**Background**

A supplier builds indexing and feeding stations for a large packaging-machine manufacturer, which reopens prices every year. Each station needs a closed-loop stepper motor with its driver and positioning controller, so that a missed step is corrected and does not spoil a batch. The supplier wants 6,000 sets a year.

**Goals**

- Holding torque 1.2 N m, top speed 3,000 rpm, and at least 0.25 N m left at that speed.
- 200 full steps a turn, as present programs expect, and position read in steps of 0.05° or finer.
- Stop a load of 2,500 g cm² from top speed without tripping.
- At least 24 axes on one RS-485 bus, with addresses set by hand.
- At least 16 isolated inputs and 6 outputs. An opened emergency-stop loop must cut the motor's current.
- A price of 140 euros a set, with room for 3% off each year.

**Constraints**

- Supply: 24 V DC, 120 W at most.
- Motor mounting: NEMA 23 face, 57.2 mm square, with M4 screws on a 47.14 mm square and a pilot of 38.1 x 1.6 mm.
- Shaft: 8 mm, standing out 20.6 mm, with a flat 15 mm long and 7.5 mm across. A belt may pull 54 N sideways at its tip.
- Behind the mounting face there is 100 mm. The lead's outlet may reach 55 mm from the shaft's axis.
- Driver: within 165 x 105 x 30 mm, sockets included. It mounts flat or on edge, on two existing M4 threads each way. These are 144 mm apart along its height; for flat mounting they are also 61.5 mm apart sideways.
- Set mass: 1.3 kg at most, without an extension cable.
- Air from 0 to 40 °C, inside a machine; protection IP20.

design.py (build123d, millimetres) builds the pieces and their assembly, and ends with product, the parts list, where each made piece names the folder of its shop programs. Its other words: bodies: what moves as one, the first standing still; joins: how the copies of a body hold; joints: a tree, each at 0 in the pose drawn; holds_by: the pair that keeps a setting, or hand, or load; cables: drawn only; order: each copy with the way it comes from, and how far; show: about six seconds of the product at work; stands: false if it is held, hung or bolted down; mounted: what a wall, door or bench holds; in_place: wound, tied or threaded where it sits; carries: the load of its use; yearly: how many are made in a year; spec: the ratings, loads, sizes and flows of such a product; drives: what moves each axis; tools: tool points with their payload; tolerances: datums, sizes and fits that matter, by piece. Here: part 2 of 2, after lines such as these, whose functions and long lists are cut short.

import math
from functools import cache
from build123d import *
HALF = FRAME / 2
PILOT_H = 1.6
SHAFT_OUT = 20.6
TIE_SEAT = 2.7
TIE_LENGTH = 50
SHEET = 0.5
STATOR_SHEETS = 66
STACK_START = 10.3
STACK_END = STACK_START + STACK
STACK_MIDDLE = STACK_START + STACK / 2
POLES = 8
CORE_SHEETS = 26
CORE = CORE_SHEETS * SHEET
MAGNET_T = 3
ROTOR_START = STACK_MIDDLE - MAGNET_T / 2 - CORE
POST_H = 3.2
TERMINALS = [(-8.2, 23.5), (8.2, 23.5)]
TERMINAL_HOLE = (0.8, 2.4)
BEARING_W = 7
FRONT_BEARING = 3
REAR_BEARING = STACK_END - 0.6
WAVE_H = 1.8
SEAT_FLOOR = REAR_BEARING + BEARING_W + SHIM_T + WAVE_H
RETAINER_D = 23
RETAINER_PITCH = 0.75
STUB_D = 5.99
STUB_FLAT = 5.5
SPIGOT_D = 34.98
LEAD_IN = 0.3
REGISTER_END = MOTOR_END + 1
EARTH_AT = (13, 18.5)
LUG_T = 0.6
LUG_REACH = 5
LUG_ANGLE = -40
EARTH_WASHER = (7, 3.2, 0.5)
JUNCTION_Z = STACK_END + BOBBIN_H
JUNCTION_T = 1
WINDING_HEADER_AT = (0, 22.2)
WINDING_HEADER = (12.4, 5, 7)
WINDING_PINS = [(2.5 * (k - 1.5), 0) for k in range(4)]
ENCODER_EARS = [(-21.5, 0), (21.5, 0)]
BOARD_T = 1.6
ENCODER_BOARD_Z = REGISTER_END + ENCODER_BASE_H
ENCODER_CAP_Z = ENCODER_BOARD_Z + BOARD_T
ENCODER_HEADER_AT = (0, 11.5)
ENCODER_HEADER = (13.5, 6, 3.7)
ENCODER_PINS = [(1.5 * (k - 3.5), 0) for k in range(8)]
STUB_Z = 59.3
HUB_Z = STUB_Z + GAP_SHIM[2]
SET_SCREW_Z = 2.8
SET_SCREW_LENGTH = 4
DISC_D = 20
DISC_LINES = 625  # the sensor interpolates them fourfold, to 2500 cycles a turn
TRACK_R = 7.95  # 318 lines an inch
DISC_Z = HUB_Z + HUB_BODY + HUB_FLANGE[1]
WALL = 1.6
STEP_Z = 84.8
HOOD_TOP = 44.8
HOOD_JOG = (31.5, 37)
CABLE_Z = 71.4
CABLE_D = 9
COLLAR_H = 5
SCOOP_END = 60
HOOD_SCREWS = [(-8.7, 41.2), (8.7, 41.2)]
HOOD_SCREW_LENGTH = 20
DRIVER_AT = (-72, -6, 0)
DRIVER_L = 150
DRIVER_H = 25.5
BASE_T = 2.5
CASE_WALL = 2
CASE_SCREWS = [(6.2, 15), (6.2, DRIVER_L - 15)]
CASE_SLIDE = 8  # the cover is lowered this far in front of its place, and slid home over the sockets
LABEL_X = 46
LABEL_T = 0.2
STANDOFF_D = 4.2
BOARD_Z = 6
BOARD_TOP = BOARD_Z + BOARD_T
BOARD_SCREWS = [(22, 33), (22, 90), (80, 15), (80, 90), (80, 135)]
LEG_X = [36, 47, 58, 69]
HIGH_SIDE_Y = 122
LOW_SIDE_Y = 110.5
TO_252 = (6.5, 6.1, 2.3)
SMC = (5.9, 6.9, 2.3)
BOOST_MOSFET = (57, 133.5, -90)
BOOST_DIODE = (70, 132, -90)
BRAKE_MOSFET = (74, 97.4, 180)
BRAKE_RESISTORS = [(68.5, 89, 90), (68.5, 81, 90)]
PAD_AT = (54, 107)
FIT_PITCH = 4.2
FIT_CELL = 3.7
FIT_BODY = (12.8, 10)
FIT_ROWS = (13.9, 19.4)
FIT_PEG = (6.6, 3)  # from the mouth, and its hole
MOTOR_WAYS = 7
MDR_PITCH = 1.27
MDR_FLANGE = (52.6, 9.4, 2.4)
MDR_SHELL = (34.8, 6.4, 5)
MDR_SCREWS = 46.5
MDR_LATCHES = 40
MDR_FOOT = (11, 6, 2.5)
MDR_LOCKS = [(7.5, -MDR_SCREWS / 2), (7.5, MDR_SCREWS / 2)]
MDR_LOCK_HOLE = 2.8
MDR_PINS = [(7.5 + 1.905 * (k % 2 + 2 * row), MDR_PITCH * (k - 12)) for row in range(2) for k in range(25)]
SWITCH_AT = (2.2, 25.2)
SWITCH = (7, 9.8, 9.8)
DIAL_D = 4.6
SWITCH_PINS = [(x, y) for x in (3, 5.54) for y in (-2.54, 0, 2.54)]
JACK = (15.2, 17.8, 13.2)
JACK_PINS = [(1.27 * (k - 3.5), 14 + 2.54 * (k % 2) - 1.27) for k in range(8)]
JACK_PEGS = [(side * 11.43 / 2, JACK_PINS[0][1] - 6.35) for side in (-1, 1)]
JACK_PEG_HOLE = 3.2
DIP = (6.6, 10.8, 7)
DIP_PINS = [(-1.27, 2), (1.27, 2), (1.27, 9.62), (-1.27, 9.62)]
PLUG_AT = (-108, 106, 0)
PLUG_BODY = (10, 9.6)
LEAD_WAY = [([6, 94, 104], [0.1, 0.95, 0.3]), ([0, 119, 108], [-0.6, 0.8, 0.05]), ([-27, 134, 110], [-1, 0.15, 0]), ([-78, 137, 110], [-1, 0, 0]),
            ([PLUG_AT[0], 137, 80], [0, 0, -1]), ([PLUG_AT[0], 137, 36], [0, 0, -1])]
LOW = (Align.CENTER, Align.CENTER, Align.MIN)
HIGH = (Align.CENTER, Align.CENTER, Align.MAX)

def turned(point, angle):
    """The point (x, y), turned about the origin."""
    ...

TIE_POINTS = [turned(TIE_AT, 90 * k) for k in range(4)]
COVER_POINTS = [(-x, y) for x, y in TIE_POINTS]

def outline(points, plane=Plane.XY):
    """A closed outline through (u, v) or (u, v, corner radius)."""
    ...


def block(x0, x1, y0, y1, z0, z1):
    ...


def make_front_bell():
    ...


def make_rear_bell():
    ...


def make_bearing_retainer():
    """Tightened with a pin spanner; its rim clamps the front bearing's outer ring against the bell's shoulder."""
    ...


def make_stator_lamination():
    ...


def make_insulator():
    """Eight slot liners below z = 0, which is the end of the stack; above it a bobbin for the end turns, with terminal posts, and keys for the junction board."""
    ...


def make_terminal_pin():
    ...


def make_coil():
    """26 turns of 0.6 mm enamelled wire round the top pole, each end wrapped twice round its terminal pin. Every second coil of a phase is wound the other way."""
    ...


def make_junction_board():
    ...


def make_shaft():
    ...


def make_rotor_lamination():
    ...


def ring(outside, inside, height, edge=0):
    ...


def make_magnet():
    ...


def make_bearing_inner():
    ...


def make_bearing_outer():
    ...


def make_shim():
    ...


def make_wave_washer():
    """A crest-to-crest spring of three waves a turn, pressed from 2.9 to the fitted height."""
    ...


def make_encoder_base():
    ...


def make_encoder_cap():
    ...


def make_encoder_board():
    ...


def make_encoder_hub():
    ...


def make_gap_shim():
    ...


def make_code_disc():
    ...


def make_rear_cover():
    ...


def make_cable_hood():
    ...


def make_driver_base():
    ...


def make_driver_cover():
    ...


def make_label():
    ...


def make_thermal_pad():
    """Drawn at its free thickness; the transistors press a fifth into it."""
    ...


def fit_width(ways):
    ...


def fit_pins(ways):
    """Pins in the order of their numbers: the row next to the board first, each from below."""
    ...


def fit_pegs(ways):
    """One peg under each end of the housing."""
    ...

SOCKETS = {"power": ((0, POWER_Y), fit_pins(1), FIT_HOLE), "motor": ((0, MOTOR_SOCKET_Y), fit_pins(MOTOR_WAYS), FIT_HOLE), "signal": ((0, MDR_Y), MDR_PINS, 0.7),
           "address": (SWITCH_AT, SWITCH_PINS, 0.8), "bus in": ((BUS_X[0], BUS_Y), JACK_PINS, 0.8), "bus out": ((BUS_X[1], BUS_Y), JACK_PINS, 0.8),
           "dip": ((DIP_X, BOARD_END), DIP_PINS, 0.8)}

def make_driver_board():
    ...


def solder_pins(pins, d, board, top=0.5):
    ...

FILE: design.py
def fit_socket(ways):
    """Right-angle Mini-Fit Jr. header with its latch ramp; the mouth is at x = 0."""
    (depth, height), half = FIT_BODY, fit_width(ways) / 2
    rows = [height / 2 + way * FIT_PITCH / 2 for way in (-1, 1)]
    cells = [(y, rows[FIT_ROWS.index(x)]) for x, y in fit_pins(ways)]
    with BuildPart() as socket:
        add(block(0, depth, -half, half, 0, height))
        extrude(outline([(0.3, height), (3.6, height), (3.6, height + 1.6), (2.6, height + 1.6)], Plane.XZ), 1.7, both=True)
        with BuildSketch(Plane.YZ):
            with Locations(cells):
                RectangleRounded(FIT_CELL, FIT_CELL, 0.4)
        extrude(amount=depth - 2.8, mode=Mode.SUBTRACT)
        add([block(3, x + 0.55, y - 0.55, y + 0.55, z - 0.55, z + 0.55) for (x, _), (y, z) in zip(fit_pins(ways), cells)])
        for x, z in zip(FIT_ROWS, rows):
            add(solder_pins([p for p in fit_pins(ways) if p[0] == x], 1.05, BOARD_T, z))
        add(solder_pins(fit_pegs(ways), FIT_PEG[1] - 0.1, BOARD_T))
    return socket.part


def make_power_socket():
    return fit_socket(1)


def make_motor_socket():
    return fit_socket(MOTOR_WAYS)


def make_motor_plug():
    """14-way Mini-Fit Jr. receptacle, which mates with the motor socket; the wires enter at x = 0."""
    (depth, height), half = PLUG_BODY, fit_width(MOTOR_WAYS) / 2
    with BuildPart() as plug:
        add(block(-depth, 0, -half, half, 0, height))
        with BuildSketch(Plane.YZ.offset(-depth)):
            with Locations((0, height / 2)), GridLocations(FIT_PITCH, FIT_PITCH, MOTOR_WAYS, 2):
                RectangleRounded(FIT_CELL - 0.15, FIT_CELL - 0.15, 0.4)
                Rectangle(1.4, 1.4, mode=Mode.SUBTRACT)
        extrude(amount=-9.6)
        latch = [(-6, 0), (-6, 2), (0, 2.4), (0, 3.4), (-16.5, 3), (-16.5, 2), (-15, 0.6), (-14, 0.6), (-14, 2), (-7.5, 2), (-7.5, 0)]
        extrude(outline([(x, height + z) for x, z in latch], Plane.XZ), 2, both=True)
    return plug.part


def mdr_section(inset):
    """The D shape of the MDR shell, on the plane of its flange's front."""
    half, high, middle = MDR_SHELL[0] / 2 - inset, MDR_SHELL[1] / 2 - inset, MDR_FLANGE[1] / 2
    corners = [(-half + 1.6, middle - high), (half - 1.6, middle - high), (half, middle + high), (-half, middle + high)]
    return outline([(*c, 1.5 - inset) for c in corners], Plane.YZ)


def make_signal_shell():
    (length, height, thick), middle = MDR_FLANGE, MDR_FLANGE[1] / 2
    with BuildPart() as shell:
        add(block(0, thick, -length / 2, length / 2, 0, height))
        extrude(mdr_section(0), MDR_SHELL[2], dir=(-1, 0, 0))
        extrude(mdr_section(0.5), MDR_SHELL[2], both=True, mode=Mode.SUBTRACT)
        reach, width, foot = MDR_FOOT
        add([block(thick, reach, y - width / 2, y + width / 2, 0, foot) for _, y in MDR_LOCKS])
        add(solder_pins(MDR_LOCKS, MDR_LOCK_HOLE - 0.2, BOARD_T))
        # Latch posts, and the holes for the plug's two jack screws
        for y in (-MDR_LATCHES / 2, MDR_LATCHES / 2):
            add(block(-4, 0, y - 1.2, y + 1.2, middle - 3.6, middle + 3.6))
            add(block(-2.6, 0, y - 1.2, y + 1.2, middle - 2, middle + 2), mode=Mode.SUBTRACT)
        with BuildSketch(Plane.YZ):
            with Locations((0, middle)), GridLocations(MDR_SCREWS, 0, 2, 1):
                Circle(1.3)
        extrude(amount=thick, mode=Mode.SUBTRACT)
    return shell.part


def make_signal_insert():
    (_, height, thick), half, middle = MDR_FLANGE, MDR_SHELL[0] / 2, MDR_FLANGE[1] / 2
    with BuildPart() as insert:
        add(block(thick, MDR_PINS[-2][0] + 1, -half, half, 0, height - 1))
        extrude(mdr_section(0.5), thick, dir=(1, 0, 0))
        extrude(mdr_section(0.6), MDR_SHELL[2] - 0.4, dir=(-1, 0, 0))
        with BuildSketch(Plane.YZ):
            with Locations((0, middle)):
                Rectangle(25 * MDR_PITCH - 0.4, 1.6)
                with GridLocations(MDR_PITCH, 0, 25, 1):
                    Rectangle(0.6, 3)
        extrude(amount=-MDR_SHELL[2], mode=Mode.SUBTRACT)
        add(solder_pins(MDR_PINS, 0.4, BOARD_T))
    return insert.part


def make_address_switch():
    depth, width, height = SWITCH
    with BuildPart() as switch:
        add(block(0, depth, -width / 2, width / 2, 0, height))
        with Locations(Plane.YZ.shift_origin((0, 0, height / 2))):
            Cylinder(DIAL_D / 2 + 0.05, 4, align=LOW, mode=Mode.SUBTRACT)
            with PolarLocations(3.6, 16):
                Box(1, 0.4, 0.2, align=LOW, mode=Mode.SUBTRACT)
        add(solder_pins(SWITCH_PINS, 0.5, BOARD_T))
    return switch.part


def make_address_dial():
    with BuildPart() as dial:
        Cylinder(DIAL_D / 2, 4.3, align=LOW)
        Box(3, 0.7, 1.2, align=LOW, mode=Mode.SUBTRACT)
        Box(0.7, 3, 1.2, align=LOW, mode=Mode.SUBTRACT)
    return dial.part


def make_bus_port():
    """RJ45 jack with its latch way at the top; the mouth is at y = 0."""
    width, depth, height = JACK
    with BuildPart() as jack:
        add(block(-width / 2, width / 2, 0, depth, 0, height))
        for half, top in ((5.95, 8.9), (3.1, 10.6), (2.05, 12)):
            add(block(-half, half, 0, 13.5, 2, top), mode=Mode.SUBTRACT)
        add(solder_pins(JACK_PINS, 0.5, BOARD_T) + solder_pins(JACK_PEGS, JACK_PEG_HOLE - 0.1, BOARD_T))
    return jack.part


def make_dip_switch():
    """Two piano keys: the high address bit and the bus terminator."""
    width, depth, height = DIP
    with BuildPart() as switch:
        add(block(-width / 2, width / 2, 1.2, depth, 0, height))
        add([block(x - 0.75, x + 0.75, 0, 1.2, height - 3, height - 1.4) for x, _ in DIP_PINS[:2]])
        add(solder_pins(DIP_PINS, 0.5, BOARD_T))
    return switch.part


def to_252():
    """A power part in TO-252, with its tab toward +y."""
    width, length, height = TO_252
    with BuildPart() as part:
        add(block(-width / 2, width / 2, -3.1, length - 3.1, 0, height))
        add(block(-2.7, 2.7, 0, 4.1, 0, 0.5))
        add([block(x - 0.4, x + 0.4, -5.8, 0, 0, 0.5) for x in (-2.28, 2.28)])
    return part.part


def make_mosfet():
    return to_252()


def make_boost_diode():
    width, length, _ = SMC
    with BuildPart() as diode:
        Box(*SMC, align=LOW)
        Box(width / 2, length + 1, 1.2, align=LOW)
    return diode.part


def make_brake_resistor():
    return to_252()


def make_winding_header():
    length, width, height = WINDING_HEADER
    with BuildPart() as header:
        Box(length, width, height, align=LOW)
        add(block(-length / 2 + 0.7, length / 2 - 0.7, -width / 2 + 0.7, width / 2 - 0.7, 1.5, height), mode=Mode.SUBTRACT)
        add(block(-1, 1, 0, width, 3, height), mode=Mode.SUBTRACT)
        add(solder_pins(WINDING_PINS, 0.7, JUNCTION_T - 1))
    return header.part


def make_winding_plug():
    """Keyed by a rib that enters the header's slot."""
    length, width, height = WINDING_HEADER
    with BuildPart() as plug:
        add(block(-length / 2 + 0.7, length / 2 - 0.7, -width / 2 + 0.7, width / 2 - 0.7, 1.5, height + 3))
        add(block(-0.9, 0.9, 0, width / 2, 3.2, height + 3))
    return plug.part


def make_encoder_header():
    """Right-angle; its mouth looks toward +y."""
    length, depth, height = ENCODER_HEADER
    with BuildPart() as header:
        add(block(-length / 2, length / 2, -0.8, depth - 0.8, 0, height))
        add(block(-length / 2 + 0.6, length / 2 - 0.6, 1, depth, 0.5, height - 0.6), mode=Mode.SUBTRACT)
        add(block(-1, 1, 2, depth, 1, height), mode=Mode.SUBTRACT)
        add(solder_pins(ENCODER_PINS, 0.5, BOARD_T - 0.6, 0.4))
    return header.part


def make_encoder_plug():
    length, depth, height = ENCODER_HEADER
    with BuildPart() as plug:
        add(block(-length / 2 + 0.6, length / 2 - 0.6, 1, depth + 1.5, 0.5, height - 0.6))
        add(block(-0.9, 0.9, 2.2, depth + 1.5, 1, height))
    return plug.part


def make_earth_lug():
    """Ring terminal M3; its barrel is bent up, along the motor's axis."""
    with BuildPart() as lug:
        with BuildSketch():
            Circle(2.8)
            Rectangle(LUG_REACH + 0.4, 2.4, align=(Align.MAX, Align.CENTER))
            Circle(1.6, mode=Mode.SUBTRACT)
        extrude(amount=LUG_T)
        with Locations((-LUG_REACH, 0)):
            Cylinder(1.3, 5, align=LOW)
    return lug.part


# ---- Fasteners ----


def pan_screw(d, length, head_d, head_h, point):
    """Pan head with a cross recess; the shank points to -z and ends in a cone of that length."""
    tip = 0.38 * d if point < 1 else 0.1 * d
    with BuildPart() as screw:
        with BuildSketch(Plane.XZ):
            with BuildLine():
                Polyline((0.29 * head_d, head_h), (0, head_h), (0, -length), (tip, -length), (d / 2, point - length), (d / 2, 0), (head_d / 2, 0), (head_d / 2, 0.45 * head_h))
                RadiusArc((head_d / 2, 0.45 * head_h), (0.29 * head_d, head_h), -0.33 * head_d)
            make_face()
        revolve(axis=Axis.Z)
        for plane in (Plane.XZ, Plane.YZ):
            extrude(outline([(-0.27 * head_d, head_h), (-0.1 * head_d, 0.4 * head_h), (0.1 * head_d, 0.4 * head_h), (0.27 * head_d, head_h)], plane), 0.06 * head_d, both=True, mode=Mode.SUBTRACT)
    return screw.part


def m3_screw(length):
    return pan_screw(3, length, 5.6, 2.4, 0.36)


def make_tie_screw():
    return m3_screw(TIE_LENGTH)


def make_cover_screw():
    return m3_screw(35)


def make_encoder_screw():
    return m3_screw(20)


def make_case_screw():
    return m3_screw(8)


def make_short_screw():
    return m3_screw(6)


def make_hood_screw():
    return pan_screw(2.5, HOOD_SCREW_LENGTH, 4.8, 2.07, 2)


def make_set_screw():
    with BuildPart() as screw:
        Cylinder(1.5, SET_SCREW_LENGTH, align=HIGH)
        chamfer(screw.edges().group_by(Axis.Z)[0], 0.36)
        with BuildSketch():
            RegularPolygon(0.75, 6, major_radius=False)
        extrude(amount=-1.5, mode=Mode.SUBTRACT)
    return screw.part


def make_earth_washer():
    return ring(*EARTH_WASHER)


def make_standoff():
    return ring(STANDOFF_D, 3, BOARD_Z)


# ---- Places ----

MOTOR = Plane(origin=(0, 0, HALF), x_dir=(-1, 0, 0), z_dir=(0, 1, 0)).location
DRIVER = Plane(origin=DRIVER_AT, x_dir=(0, 1, 0), z_dir=(1, 0, 0)).location
FLIP = Rot(0, 180, 0)
CORE_PLACES = [*(Pos(0, 0, ROTOR_START + k * SHEET) for k in range(CORE_SHEETS)), *(Pos(0, 0, ROTOR_START + CORE + MAGNET_T + (k + 1) * SHEET) * FLIP for k in range(CORE_SHEETS))]
TERMINAL_PLACES = [turned(at, 360 / POLES * k) for k in range(POLES) for at in TERMINALS]
MOSFET_PLACES = [*((x, y, 0) for x in LEG_X for y in (HIGH_SIDE_Y, LOW_SIDE_Y)), BOOST_MOSFET, BRAKE_MOSFET]
DIAL_AT = (SWITCH_AT[0] - 0.3, SWITCH_AT[1], BOARD_TOP + SWITCH[2] / 2)


def in_motor(z, x=0, y=0):
    return MOTOR * Pos(x, y, z)


def on_board(name):
    return DRIVER * Pos(*SOCKETS[name][0], BOARD_TOP)


def under_board(x, y, angle):
    return DRIVER * Pos(x, y, BOARD_Z) * Rot(0, 0, angle) * FLIP


if __name__ == "__main__":
    stator_sheet, rotor_sheet, insulator, coil = make_stator_lamination(), make_rotor_lamination(), make_insulator(), make_coil()
    inner, outer, mosfet, bus_port, standoff = make_bearing_inner(), make_bearing_outer(), make_mosfet(), make_bus_port(), make_standoff()
    tie_screw, cover_screw, encoder_screw, hood_screw = make_tie_screw(), make_cover_screw(), make_encoder_screw(), make_hood_screw()
    case_screw, short_screw, terminal_pin, brake_resistor = make_case_screw(), make_short_screw(), make_terminal_pin(), make_brake_resistor()
    assembly = Compound(children=[
        MOTOR * make_front_bell(),  # Front bell-1
        MOTOR * make_bearing_retainer(),  # Bearing retainer-1
        *[in_motor(STACK_START + k * SHEET) * stator_sheet for k in range(STATOR_SHEETS)],  # Stator lamination
        in_motor(STACK_START) * FLIP * insulator,  # Insulator-1
        in_motor(STACK_END) * insulator,  # Insulator-2
        *[in_motor(STACK_END + POST_H - TERMINAL_HOLE[1], *at) * terminal_pin for at in TERMINAL_PLACES],  # Terminal pin
        *[in_motor(STACK_MIDDLE) * Rot(0, 0, 360 / POLES * k) * coil for k in range(POLES)],  # Coil
        in_motor(JUNCTION_Z) * make_junction_board(),  # Junction board-1
        in_motor(JUNCTION_Z + JUNCTION_T, *WINDING_HEADER_AT) * make_winding_header(),  # Winding header-1
        in_motor(JUNCTION_Z + JUNCTION_T, *WINDING_HEADER_AT) * make_winding_plug(),  # Winding plug-1
        MOTOR * make_shaft(),  # Shaft-1
        *[MOTOR * place * rotor_sheet for place in CORE_PLACES],  # Rotor lamination
        in_motor(ROTOR_START + CORE) * make_magnet(),  # Magnet-1
        *[in_motor(z) * inner for z in (FRONT_BEARING, REAR_BEARING)],  # Bearing inner ring
        *[in_motor(z) * outer for z in (FRONT_BEARING, REAR_BEARING)],  # Bearing outer ring
        in_motor(REAR_BEARING + BEARING_W) * make_shim(),  # Shim-1
        in_motor(SEAT_FLOOR - WAVE_H) * make_wave_washer(),  # Wave washer-1
        in_motor(STACK_END) * FLIP * make_rear_bell(),  # Rear bell-1
        *[in_motor(TIE_SEAT, *point) * FLIP * tie_screw for point in TIE_POINTS],  # Tie screw
        in_motor(REGISTER_END) * make_encoder_base(),  # Encoder base-1
        in_motor(STUB_Z) * make_gap_shim(),  # Gap shim-1
        in_motor(HUB_Z) * make_encoder_hub(),  # Encoder hub-1
        in_motor(HUB_Z + SET_SCREW_Z, 0, STUB_FLAT - STUB_D / 2 + SET_SCREW_LENGTH) * Rot(-90, 0, 0) * make_set_screw(),  # Set screw-1
        in_motor(DISC_Z) * make_code_disc(),  # Code disc-1
        in_motor(ENCODER_BOARD_Z) * make_encoder_board(),  # Encoder board-1
        in_motor(ENCODER_CAP_Z, *ENCODER_HEADER_AT) * make_encoder_header(),  # Encoder header-1
        in_motor(ENCODER_CAP_Z, *ENCODER_HEADER_AT) * make_encoder_plug(),  # Encoder plug-1
        in_motor(ENCODER_CAP_Z) * make_encoder_cap(),  # Encoder cap-1
        *[in_motor(ENCODER_CAP_Z + WALL, *ear) * encoder_screw for ear in ENCODER_EARS],  # Encoder screw
        in_motor(REGISTER_END, *EARTH_AT) * Rot(0, 0, LUG_ANGLE) * make_earth_lug(),  # Earth lug-1
        in_motor(REGISTER_END + LUG_T, *EARTH_AT) * make_earth_washer(),  # Earth washer-1
        in_motor(REGISTER_END + LUG_T + EARTH_WASHER[2], *EARTH_AT) * short_screw,  # Earth screw-1
        MOTOR * make_rear_cover(),  # Rear cover-1
        *[in_motor(STEP_Z, *point) * cover_screw for point in COVER_POINTS],  # Cover screw
        MOTOR * make_cable_hood(),  # Cable hood-1
        *[in_motor(SCOOP_END, *point) * FLIP * hood_screw for point in HOOD_SCREWS],  # Hood screw
        Pos(PLUG_AT) * Rot(0, 0, 90) * make_motor_plug(),  # Motor plug-1
        DRIVER * make_driver_base(),  # Driver base-1
        *[DRIVER * Pos(point) * standoff for point in CASE_SCREWS + BOARD_SCREWS],  # Standoff
        DRIVER * Pos(*PAD_AT, BASE_T) * make_thermal_pad(),  # Thermal pad-1
        DRIVER * Pos(0, 0, BOARD_Z) * make_driver_board(),  # Driver board-1
        *[under_board(*place) * mosfet for place in MOSFET_PLACES],  # MOSFET
        under_board(*BOOST_DIODE) * make_boost_diode(),  # Boost diode-1
        *[under_board(*place) * brake_resistor for place in BRAKE_RESISTORS],  # Brake resistor
        on_board("power") * make_power_socket(),  # Power socket-1
        on_board("motor") * make_motor_socket(),  # Motor socket-1
        on_board("signal") * make_signal_shell(),  # Signal shell-1
        on_board("signal") * make_signal_insert(),  # Signal insert-1
        on_board("address") * make_address_switch(),  # Address switch-1
        DRIVER * Pos(DIAL_AT) * Rot(0, 90, 0) * make_address_dial(),  # Address dial-1
        *[on_board(name) * bus_port for name in ("bus in", "bus out")],  # Bus port
        on_board("dip") * make_dip_switch(),  # DIP switch-1
        *[DRIVER * Pos(*point, BOARD_TOP) * short_screw for point in BOARD_SCREWS],  # Board screw
        DRIVER * make_driver_cover(),  # Driver cover-1
        *[DRIVER * Pos(*point, BOARD_TOP + CASE_WALL) * case_screw for point in CASE_SCREWS],  # Case screw
        DRIVER * Pos(LABEL_X, DRIVER_L / 2, DRIVER_H - LABEL_T) * make_label(),  # Label-1
    ])


def motor_point(x, y, z):
    return [round(v, 2) for v in (MOTOR * Pos(x, y, z)).position]


def driver_point(x, y, z):
    return [round(v, 2) for v in (DRIVER * Pos(x, y, z)).position]


def copies(name, count):
    return [f"{name}-{k + 1}" for k in range(count)]


def made(folder, material, finish):
    return {"folder": folder, "material": material, "finish": finish}


def bought(name, material, finish, grams, **more):
    return {"bought": name, "material": material, "finish": finish, "grams": grams, **more}


def put(names, way, travel):
    return {"put": names if isinstance(names, list) else [names], "from": way, "travel": travel}


def tapped(d, pitch, start, end, male=False):
    return {"male": male, "d": d, "pitch": pitch, "from": start, "to": end}


FRONT, REAR, UP, RIGHT, LEFT = [0, -1, 0], [0, 1, 0], [0, 0, 1], [1, 0, 0], [-1, 0, 0]
STATOR, CORES, COILS = copies("Stator lamination", STATOR_SHEETS), copies("Rotor lamination", 2 * CORE_SHEETS), copies("Coil", POLES)
FRONT_CORE, REAR_CORE, PINS = CORES[:CORE_SHEETS], CORES[CORE_SHEETS:], copies("Terminal pin", len(TERMINAL_PLACES))
POWER_PARTS = [*copies("MOSFET", len(MOSFET_PLACES)), "Boost diode-1", *copies("Brake resistor", len(BRAKE_RESISTORS))]
STANDOFFS = copies("Standoff", len(CASE_SCREWS + BOARD_SCREWS))
PORTS = ["Power socket-1", "Motor socket-1", "Signal insert-1", "Address switch-1", "Bus port-1", "Bus port-2", "DIP switch-1"]
MDR_NAME, SWITCH_NAME = "MDR right-angle socket, 50 ways, 1.27 pitch", "rotary code switch, 16 detents, right-angle, 10 x 10"
CABLE_END = HOOD_JOG[1] + 2
PLUG_BACK = JUNCTION_Z + JUNCTION_T + WINDING_HEADER[2] + 3
LUG_BARREL = [a + b for a, b in zip(EARTH_AT, turned((-LUG_REACH, 0), LUG_ANGLE))]

product = {
    "name": "Closed-loop stepper motor, 56 mm frame, with 24 V driver",
    "yearly": 6000,
    "pieces": {
        "Front bell": {**made("front_bell", "aluminium A380", "aluminium"), "threads": [tapped(RETAINER_D, RETAINER_PITCH, [0, 0, -PILOT_H], [0, 0, FRONT_BEARING])]},
        "Rear bell": made("rear_bell", "aluminium A380", "black paint"),
        "Bearing retainer": {**made("bearing_retainer", "free-cutting steel 11SMnPb30", "blackened steel"), "threads": [tapped(RETAINER_D, RETAINER_PITCH, [0, 0, 0], [0, 0, FRONT_BEARING], True)]},
        "Stator lamination": made("stator_lamination", "electrical steel M400-50A", "blackened steel"),
        "Rotor lamination": made("rotor_lamination", "electrical steel M400-50A", "steel"),
        "Shaft": made("shaft", "stainless steel 303", "stainless steel"),
        "Insulator": made("insulator", "PA6-GF30", "#e6dcb8 plastic"),
        "Junction board": made("junction_board", "FR4", "green"),
        "Encoder base": made("encoder_base", "PBT-GF30", "black plastic"),
        "Encoder cap": made("encoder_cap", "PBT-GF30", "black plastic"),
        "Encoder hub": made("encoder_hub", "brass C360", "brass"),
        "Encoder board": made("encoder_board", "FR4", "green"),
        "Rear cover": made("rear_cover", "PA6-GF30 V0", "black plastic"),
        "Cable hood": made("cable_hood", "PA6-GF30 V0", "black plastic"),
        "Driver base": made("driver_base", "aluminium 6063-T6", "black anodised"),
        "Driver cover": made("driver_cover", "PC-ABS V0", "black plastic"),
        "Driver board": made("driver_board", "FR4", "green"),
        "Thermal pad": made("thermal_pad", "silicone", "grey rubber"),
        "Label": made("label", "PET", "#686a70 plastic"),
        "Coil": bought("enamelled copper wire 0.6 mm, class B, 26 turns, 0.148 ohm", "copper", "copper", 6.4),
        "Terminal pin": bought("tinned bobbin pin, 0.64 square x 6.5", "brass", "tin", 0.02),
        "Magnet": bought("neodymium ring magnet N35SH 32 x 11.2 x 3, axial", "steel", "nickel", 16),
        "Bearing inner ring": {"bought": "BEARING 608"},
        "Bearing outer ring": {"bought": "BEARING 608"},
        "Shim": bought("shim ring DIN 988 16 x 22 x 0.2", "spring steel", "steel", 0.3),
        "Wave washer": bought("crest-to-crest wave spring for a 22 mm bore, 16 x 21.8 x 0.35, 3 turns, free height 2.9, 60 N at 1.8", "spring steel", "blackened steel", 1.4, flexible=True),
        "Gap shim": bought("shim ring DIN 988 6 x 12 x 0.5", "spring steel", "steel", 0.3),
        "Code disc": bought(f"reflective glass code disc {DISC_D} x 9.2 x 0.7, {DISC_LINES} lines at radius {TRACK_R} and index", "glass", "chrome", 0.45),
        "Winding header": bought("keyed header, 4 ways, 2.5 pitch, 4 A", "PA6", "white plastic", 0.5),
        "Winding plug": bought("keyed crimp plug, 4 ways, 2.5 pitch, 4 A", "PA6", "white plastic", 0.5),
        "Encoder header": bought("keyed right-angle header, 8 ways, 1.5 pitch", "PA6", "white plastic", 0.3),
        "Encoder plug": bought("keyed crimp plug, 8 ways, 1.5 pitch", "PA6", "white plastic", 0.3),
        "Earth lug": bought("ring terminal M3, 0.5 mm2", "copper", "tin", 0.3),
        "Motor plug": bought("Mini-Fit Jr. plug, 14 ways, 4.2 pitch, 7 A", "PA6", "white plastic", 7),
        "Power socket": bought("Mini-Fit Jr. right-angle socket, 2 ways, 4.2 pitch, 9 A", "PA6", "white plastic", 1.4),
        "Motor socket": bought("Mini-Fit Jr. right-angle socket, 14 ways, 4.2 pitch, 7 A", "PA6", "white plastic", 8),
        "Signal shell": bought(MDR_NAME, "zinc", "nickel", 7),
        "Signal insert": bought(MDR_NAME, "PBT-GF30", "#5a5148 plastic", 8),
        "Address switch": bought(SWITCH_NAME, "PA6", "dark grey plastic", 1),
        "Address dial": bought(SWITCH_NAME, "PA6", "white plastic", 0.1),
        "Bus port": bought("RJ45 right-angle jack, 8 ways", "PBT-GF30", "black plastic", 3.5),
        "DIP switch": bought("piano DIP switch, 2 ways, 24 V 25 mA", "PBT-GF30", "red plastic", 0.6),
        "MOSFET": bought("N-channel MOSFET FDD86102, TO-252, 100 V 36 A, 0.4 W", "bakelite", "black plastic", 0.35),
        "Boost diode": bought("Schottky diode SK510, SMC, 100 V 5 A, 1.5 W", "bakelite", "black plastic", 0.2),
        "Brake resistor": bought("pulse resistor PWR163, TO-252, 10 ohm, 10 J a stop", "bakelite", "black plastic", 0.35),
        "Tie screw": bought(f"motor through screw M3 x {TIE_LENGTH}, pan head with cross recess, class 8.8", "steel", "zinc steel", 3.1, threads=[tapped(3, 0.5, [0, 0, 0], [0, 0, -TIE_LENGTH], True)]),
        "Cover screw": {"bought": "ISO7045 M3x35", "finish": "blackened steel"},
        "Encoder screw": {"bought": "ISO7045 M3x20"},
        "Earth washer": {"bought": "DIN137 M3"},
        "Earth screw": {"bought": "ISO7045 M3x6"},
        "Board screw": {"bought": "ISO7045 M3x6"},
        "Case screw": {"bought": "ISO7045 M3x8", "finish": "blackened steel"},
        "Hood screw": {"bought": f"TAPPING 2.5x{HOOD_SCREW_LENGTH}", "finish": "blackened steel"},
        "Set screw": {"bought": f"ISO4026 M3x{SET_SCREW_LENGTH}"},
        "Standoff": {"bought": f"STANDOFF M3x{BOARD_Z}"},
    },
    "bodies": {
        "frame": ["Front bell-1"],
        "rotor": ["Shaft-1", *CORES, "Magnet-1", *copies("Bearing inner ring", 2), "Gap shim-1", "Encoder hub-1", "Set screw-1", "Code disc-1"],
        "dial": ["Address dial-1"],
    },
    "joins": [
        # Dots of adhesive bond the sheets as each pack is stacked on its pins
        *[[a, b, "glue"] for pack in (STATOR, FRONT_CORE, REAR_CORE) for a, b in zip(pack, pack[1:])],
        # Retaining compound fixes both cores, with their keys against the same flank of the keyway; the first two sheets lie over the undercut
        *[[sheet, "Shaft-1", "glue"] for sheet in CORES[2:]],
        *[["Magnet-1", sheet, "glue"] for sheet in (FRONT_CORE[-1], REAR_CORE[0])],
        *[[inner, "Shaft-1", "press"] for inner in copies("Bearing inner ring", 2)],
        *[[pin, "Insulator-2", "press"] for pin in PINS],
        *[[COILS[k // 2], pin, "solder"] for k, pin in enumerate(PINS)],
        *[[part, "Junction board-1", "solder"] for part in [*PINS, "Winding header-1"]],
        ["Encoder header-1", "Encoder board-1", "solder"],
        # Both plugs hold by their contacts and a friction lock, and pull off by hand
        ["Winding plug-1", "Winding header-1", "press"],
        ["Encoder plug-1", "Encoder header-1", "press"],
        ["Bearing retainer-1", "Front bell-1", "glue"],
        ["Set screw-1", "Encoder hub-1", "glue"],
        *[[screw, "Rear bell-1", "glue"] for screw in [*copies("Tie screw", 4), *copies("Cover screw", 4), *copies("Encoder screw", 2)]],
        # The disc is centred on its track, within the play of its bore, before the glue sets
        ["Code disc-1", "Encoder hub-1", "glue"],
        # The standoffs are clinched, so that the plate flows into their undercut
        *[[standoff, "Driver base-1", "press"] for standoff in STANDOFFS],
        *[[part, "Driver board-1", "solder"] for part in [*POWER_PARTS, *PORTS, "Signal shell-1"]],
        # Pad and label are self-adhesive
        ["Thermal pad-1", "Driver base-1", "glue"],
        ["Label-1", "Driver cover-1", "glue"],
    ],
    "joints": [
        {"name": "shaft", "type": "hinge", "on": "frame", "moves": "rotor", "at": motor_point(0, 0, 0), "axis": REAR},
        {"name": "address", "type": "hinge", "on": "frame", "moves": "dial", "at": driver_point(*DIAL_AT), "axis": REAR, "holds_by": ["Address dial-1", "Address switch-1"]},
    ],
    # Direct drive. 1.2 N m is the holding torque at 3.5 A a phase; from 55 V and 120 W it lasts to about 750 rpm, and falls to 0.3 N m at the top speed of 3000 rpm.
    "drives": [{"joint": "shaft", "by": [STATOR[STATOR_SHEETS // 4], CORES[CORE_SHEETS // 2]], "rated": 1.2, "peak": 1.2, "speed": 18000, "brake": False}],
    "tools": [{"on": "Shaft-1", "at": motor_point(0, 0, -SHAFT_OUT), "payload_kg": 5.5}],

    # Rails, all made on the driver's board from 24 V DC, 5 A, at the power socket, behind a 6.3 A fuse and a reverse-polarity switch:
    #   55 V, 2 A, from a boost stage: two MOSFET bridges     12 V, 30 mA: gate drivers     5 V, 0.5 A: encoder     3.3 V, 0.2 A: controller and logic
    # Braking: above 60 V a chopper puts 20 ohm across the bridges, 180 W, whether or not the controller runs; the boost diode keeps that voltage from the inlet
    # Winding A, 3.5 A: first bridge, motor socket 6 and 7, lead, red and blue cores, winding plug, junction board, coils 1, 3, 5 and 7
    # Winding B, 3.5 A: second bridge, motor socket 13 and 14, lead, yellow and white cores, winding plug, junction board, coils 2, 4, 6 and 8
    # Encoder, 5 V 50 mA, behind a resettable fuse of 0.2 A: motor socket 8 and 1; pairs A, B and Z on 2/9, 3/10 and 4/11 to the line receiver; lead, harness, encoder plug
    # Frame ground: driver base, earth standoff, signal socket's shell, motor socket 5, the lead's shield, drain wire, earth lug on the rear bell
    # Emergency stop, limits and home: among the signal socket's 20 isolated inputs, beside 8 protected outputs of 0.1 A; an open stop loop shuts all four gate drivers down
    "cables": [
        {"d": CABLE_D, "finish": "black rubber", "through": [
            ["frame", motor_point(0, CABLE_END, CABLE_Z), UP],
            ["frame", motor_point(0, HOOD_TOP + COLLAR_H + 2, CABLE_Z), UP],
            *[["frame", at, way] for at, way in LEAD_WAY],
            ["frame", [PLUG_AT[0], PLUG_AT[1], PLUG_BODY[1] / 2], FRONT]]},
        *[{"d": 1.4, "finish": f"{colour} plastic", "through": [
            ["frame", motor_point(WINDING_HEADER_AT[0] + x, WINDING_HEADER_AT[1], PLUG_BACK), REAR],
            ["frame", motor_point(0.6 * x, CABLE_END, CABLE_Z - 2), UP]]} for (x, _), colour in zip(WINDING_PINS, ("red", "blue", "yellow", "white"))],
        *[{"d": 0.9, "finish": f"{colour} plastic", "through": [
            ["frame", motor_point(x, ENCODER_HEADER_AT[1] + ENCODER_HEADER[1] + 1.5, ENCODER_CAP_Z + 1.8), UP],
            ["frame", motor_point(0.4 * x, CABLE_END, CABLE_Z + 0.9 + k % 2), UP]]} for k, ((x, _), colour) in enumerate(zip(ENCODER_PINS, ["black", "red", *["grey", "white"] * 3]))],
        {"d": 1.2, "finish": "green plastic", "through": [
            ["frame", motor_point(*LUG_BARREL, REGISTER_END + 5), REAR],
            ["frame", motor_point(3.2, CABLE_END, CABLE_Z), UP]]},
    ],
    "order": [
        # The stator's bore is honed after bonding, and the rotor ground on its shaft; the magnet is magnetised in the closed motor
        {"group": "stator", "steps": [
            {"put": [STATOR[0]]}, *[put(sheet, REAR, 3) for sheet in STATOR[1:]],
            put("Insulator-1", FRONT, 20), put("Insulator-2", REAR, 20), put(PINS, REAR, 8),
            {"put": COILS, "in_place": "wound"},
            {"group": "junction", "steps": [{"put": ["Junction board-1"]}, put("Winding header-1", REAR, 5)]},
            put("@junction", REAR, 5)]},
        {"group": "rotor", "steps": [
            *[{"group": name, "steps": [{"put": [pack[0]]}, *[put(sheet, REAR, 3) for sheet in pack[1:]]]} for name, pack in (("front core", FRONT_CORE), ("rear core", REAR_CORE))],
            {"put": ["Shaft-1"]}, put("@front core", REAR, 60), put("Magnet-1", REAR, 45), put("@rear core", REAR, 45),
            put(["Bearing inner ring-2", "Bearing outer ring-2"], REAR, 30),
            # The shaft stands with its rear end on an anvil and the front bell lies loose on the core, while a sleeve presses the front bearing on by its inner ring
            put("Front bell-1", FRONT, 35),
            put(["Bearing inner ring-1", "Bearing outer ring-1"], FRONT, 35),
            put("Bearing retainer-1", FRONT, 25)]},
        {"group": "hub", "steps": [{"put": ["Encoder hub-1"]}, put("Code disc-1", REAR, 3)]},
        {"group": "reader", "steps": [{"put": ["Encoder board-1"]}, put("Encoder header-1", REAR, 5)]},
        {"group": "card", "steps": [
            {"put": ["Driver board-1"]}, put(POWER_PARTS, LEFT, 3), *[put(part, RIGHT, 5) for part in ("Power socket-1", "Motor socket-1", "Bus port-1", "Bus port-2", "DIP switch-1")],
            put(["Signal shell-1", "Signal insert-1"], RIGHT, 5), put(["Address switch-1", "Address dial-1"], RIGHT, 5)]},
        {"put": ["Driver base-1"]},
        put(STANDOFFS, LEFT, 8),
        put("Thermal pad-1", RIGHT, 25),
        put("@card", RIGHT, 22),
        put(copies("Board screw", len(BOARD_SCREWS)), RIGHT, 20),
        {"put": ["Driver cover-1"], "path": [[0, -CASE_SLIDE, 0], [DRIVER_H + 2, 0, 0]]},
        put(copies("Case screw", 2), RIGHT, 25),
        put("Label-1", RIGHT, 3),
        # The motor is built on its rear bell, whose seat centres the spring and the shim. The rotor comes with its front bell, which is held down against the spring for the tie screws
        put("Rear bell-1", REAR, 15),
        put("Wave washer-1", FRONT, 12), put("Shim-1", FRONT, 12),
        put("@stator", FRONT, 20),
        put("@rotor", FRONT, 70),
        put(copies("Tie screw", 4), FRONT, 55),
        put("Encoder base-1", REAR, 15),
        put("Gap shim-1", REAR, 12),
        put("@hub", REAR, 12),
        put("Set screw-1", UP, 20),
        put("@reader", REAR, 5),
        put("Encoder cap-1", REAR, 8),
        put(copies("Encoder screw", 2), REAR, 25),
        put("Earth lug-1", REAR, 25), put("Earth washer-1", REAR, 25), put("Earth screw-1", REAR, 25),
        put("Winding plug-1", REAR, 30), put("Encoder plug-1", UP, 15),
        {"put": ["Motor plug-1"], "from": UP, "travel": 15},
        put("Rear cover-1", REAR, 30),
        put(copies("Cover screw", 4), REAR, 42),
        put("Cable hood-1", FRONT, 20),
        put(copies("Hood screw", 2), FRONT, 20),
    ],
    "show": [*[{"move": {"shaft": 90 * k}, "seconds": 0.6} for k in range(1, 5)], {"move": {"shaft": -720}, "seconds": 2}, {"move": {"shaft": 0}, "seconds": 2, "steady": True}],
    "carries": [{"on": ["Shaft-1"], "newtons": 54}],
    # Both spigots centre the air gap on the bearing seats
    "tolerances": {bell: {"features": [{"at": [SPIGOT_D / 2, 0, seat + LEAD_IN], "size": "h7", "position": 0.03}]} for bell, seat in (("Front bell", STACK_START), ("Rear bell", 0))},
    "stands": False,
    "mounted": ["Front bell-1", "Driver base-1"],
    "spec": {"grams": 1150, "volts": 24, "watts": 120, "ip": 20, "mates": [["Front bell-1", "NEMA 23"]],
             "loads": [{"on": "Shaft-1", "newtons": 54, "way": [0, 0, -1], "at": motor_point(0, 0, -SHAFT_OUT)}, {"joint": "shaft", "newton_metres": 1.2}]},
}
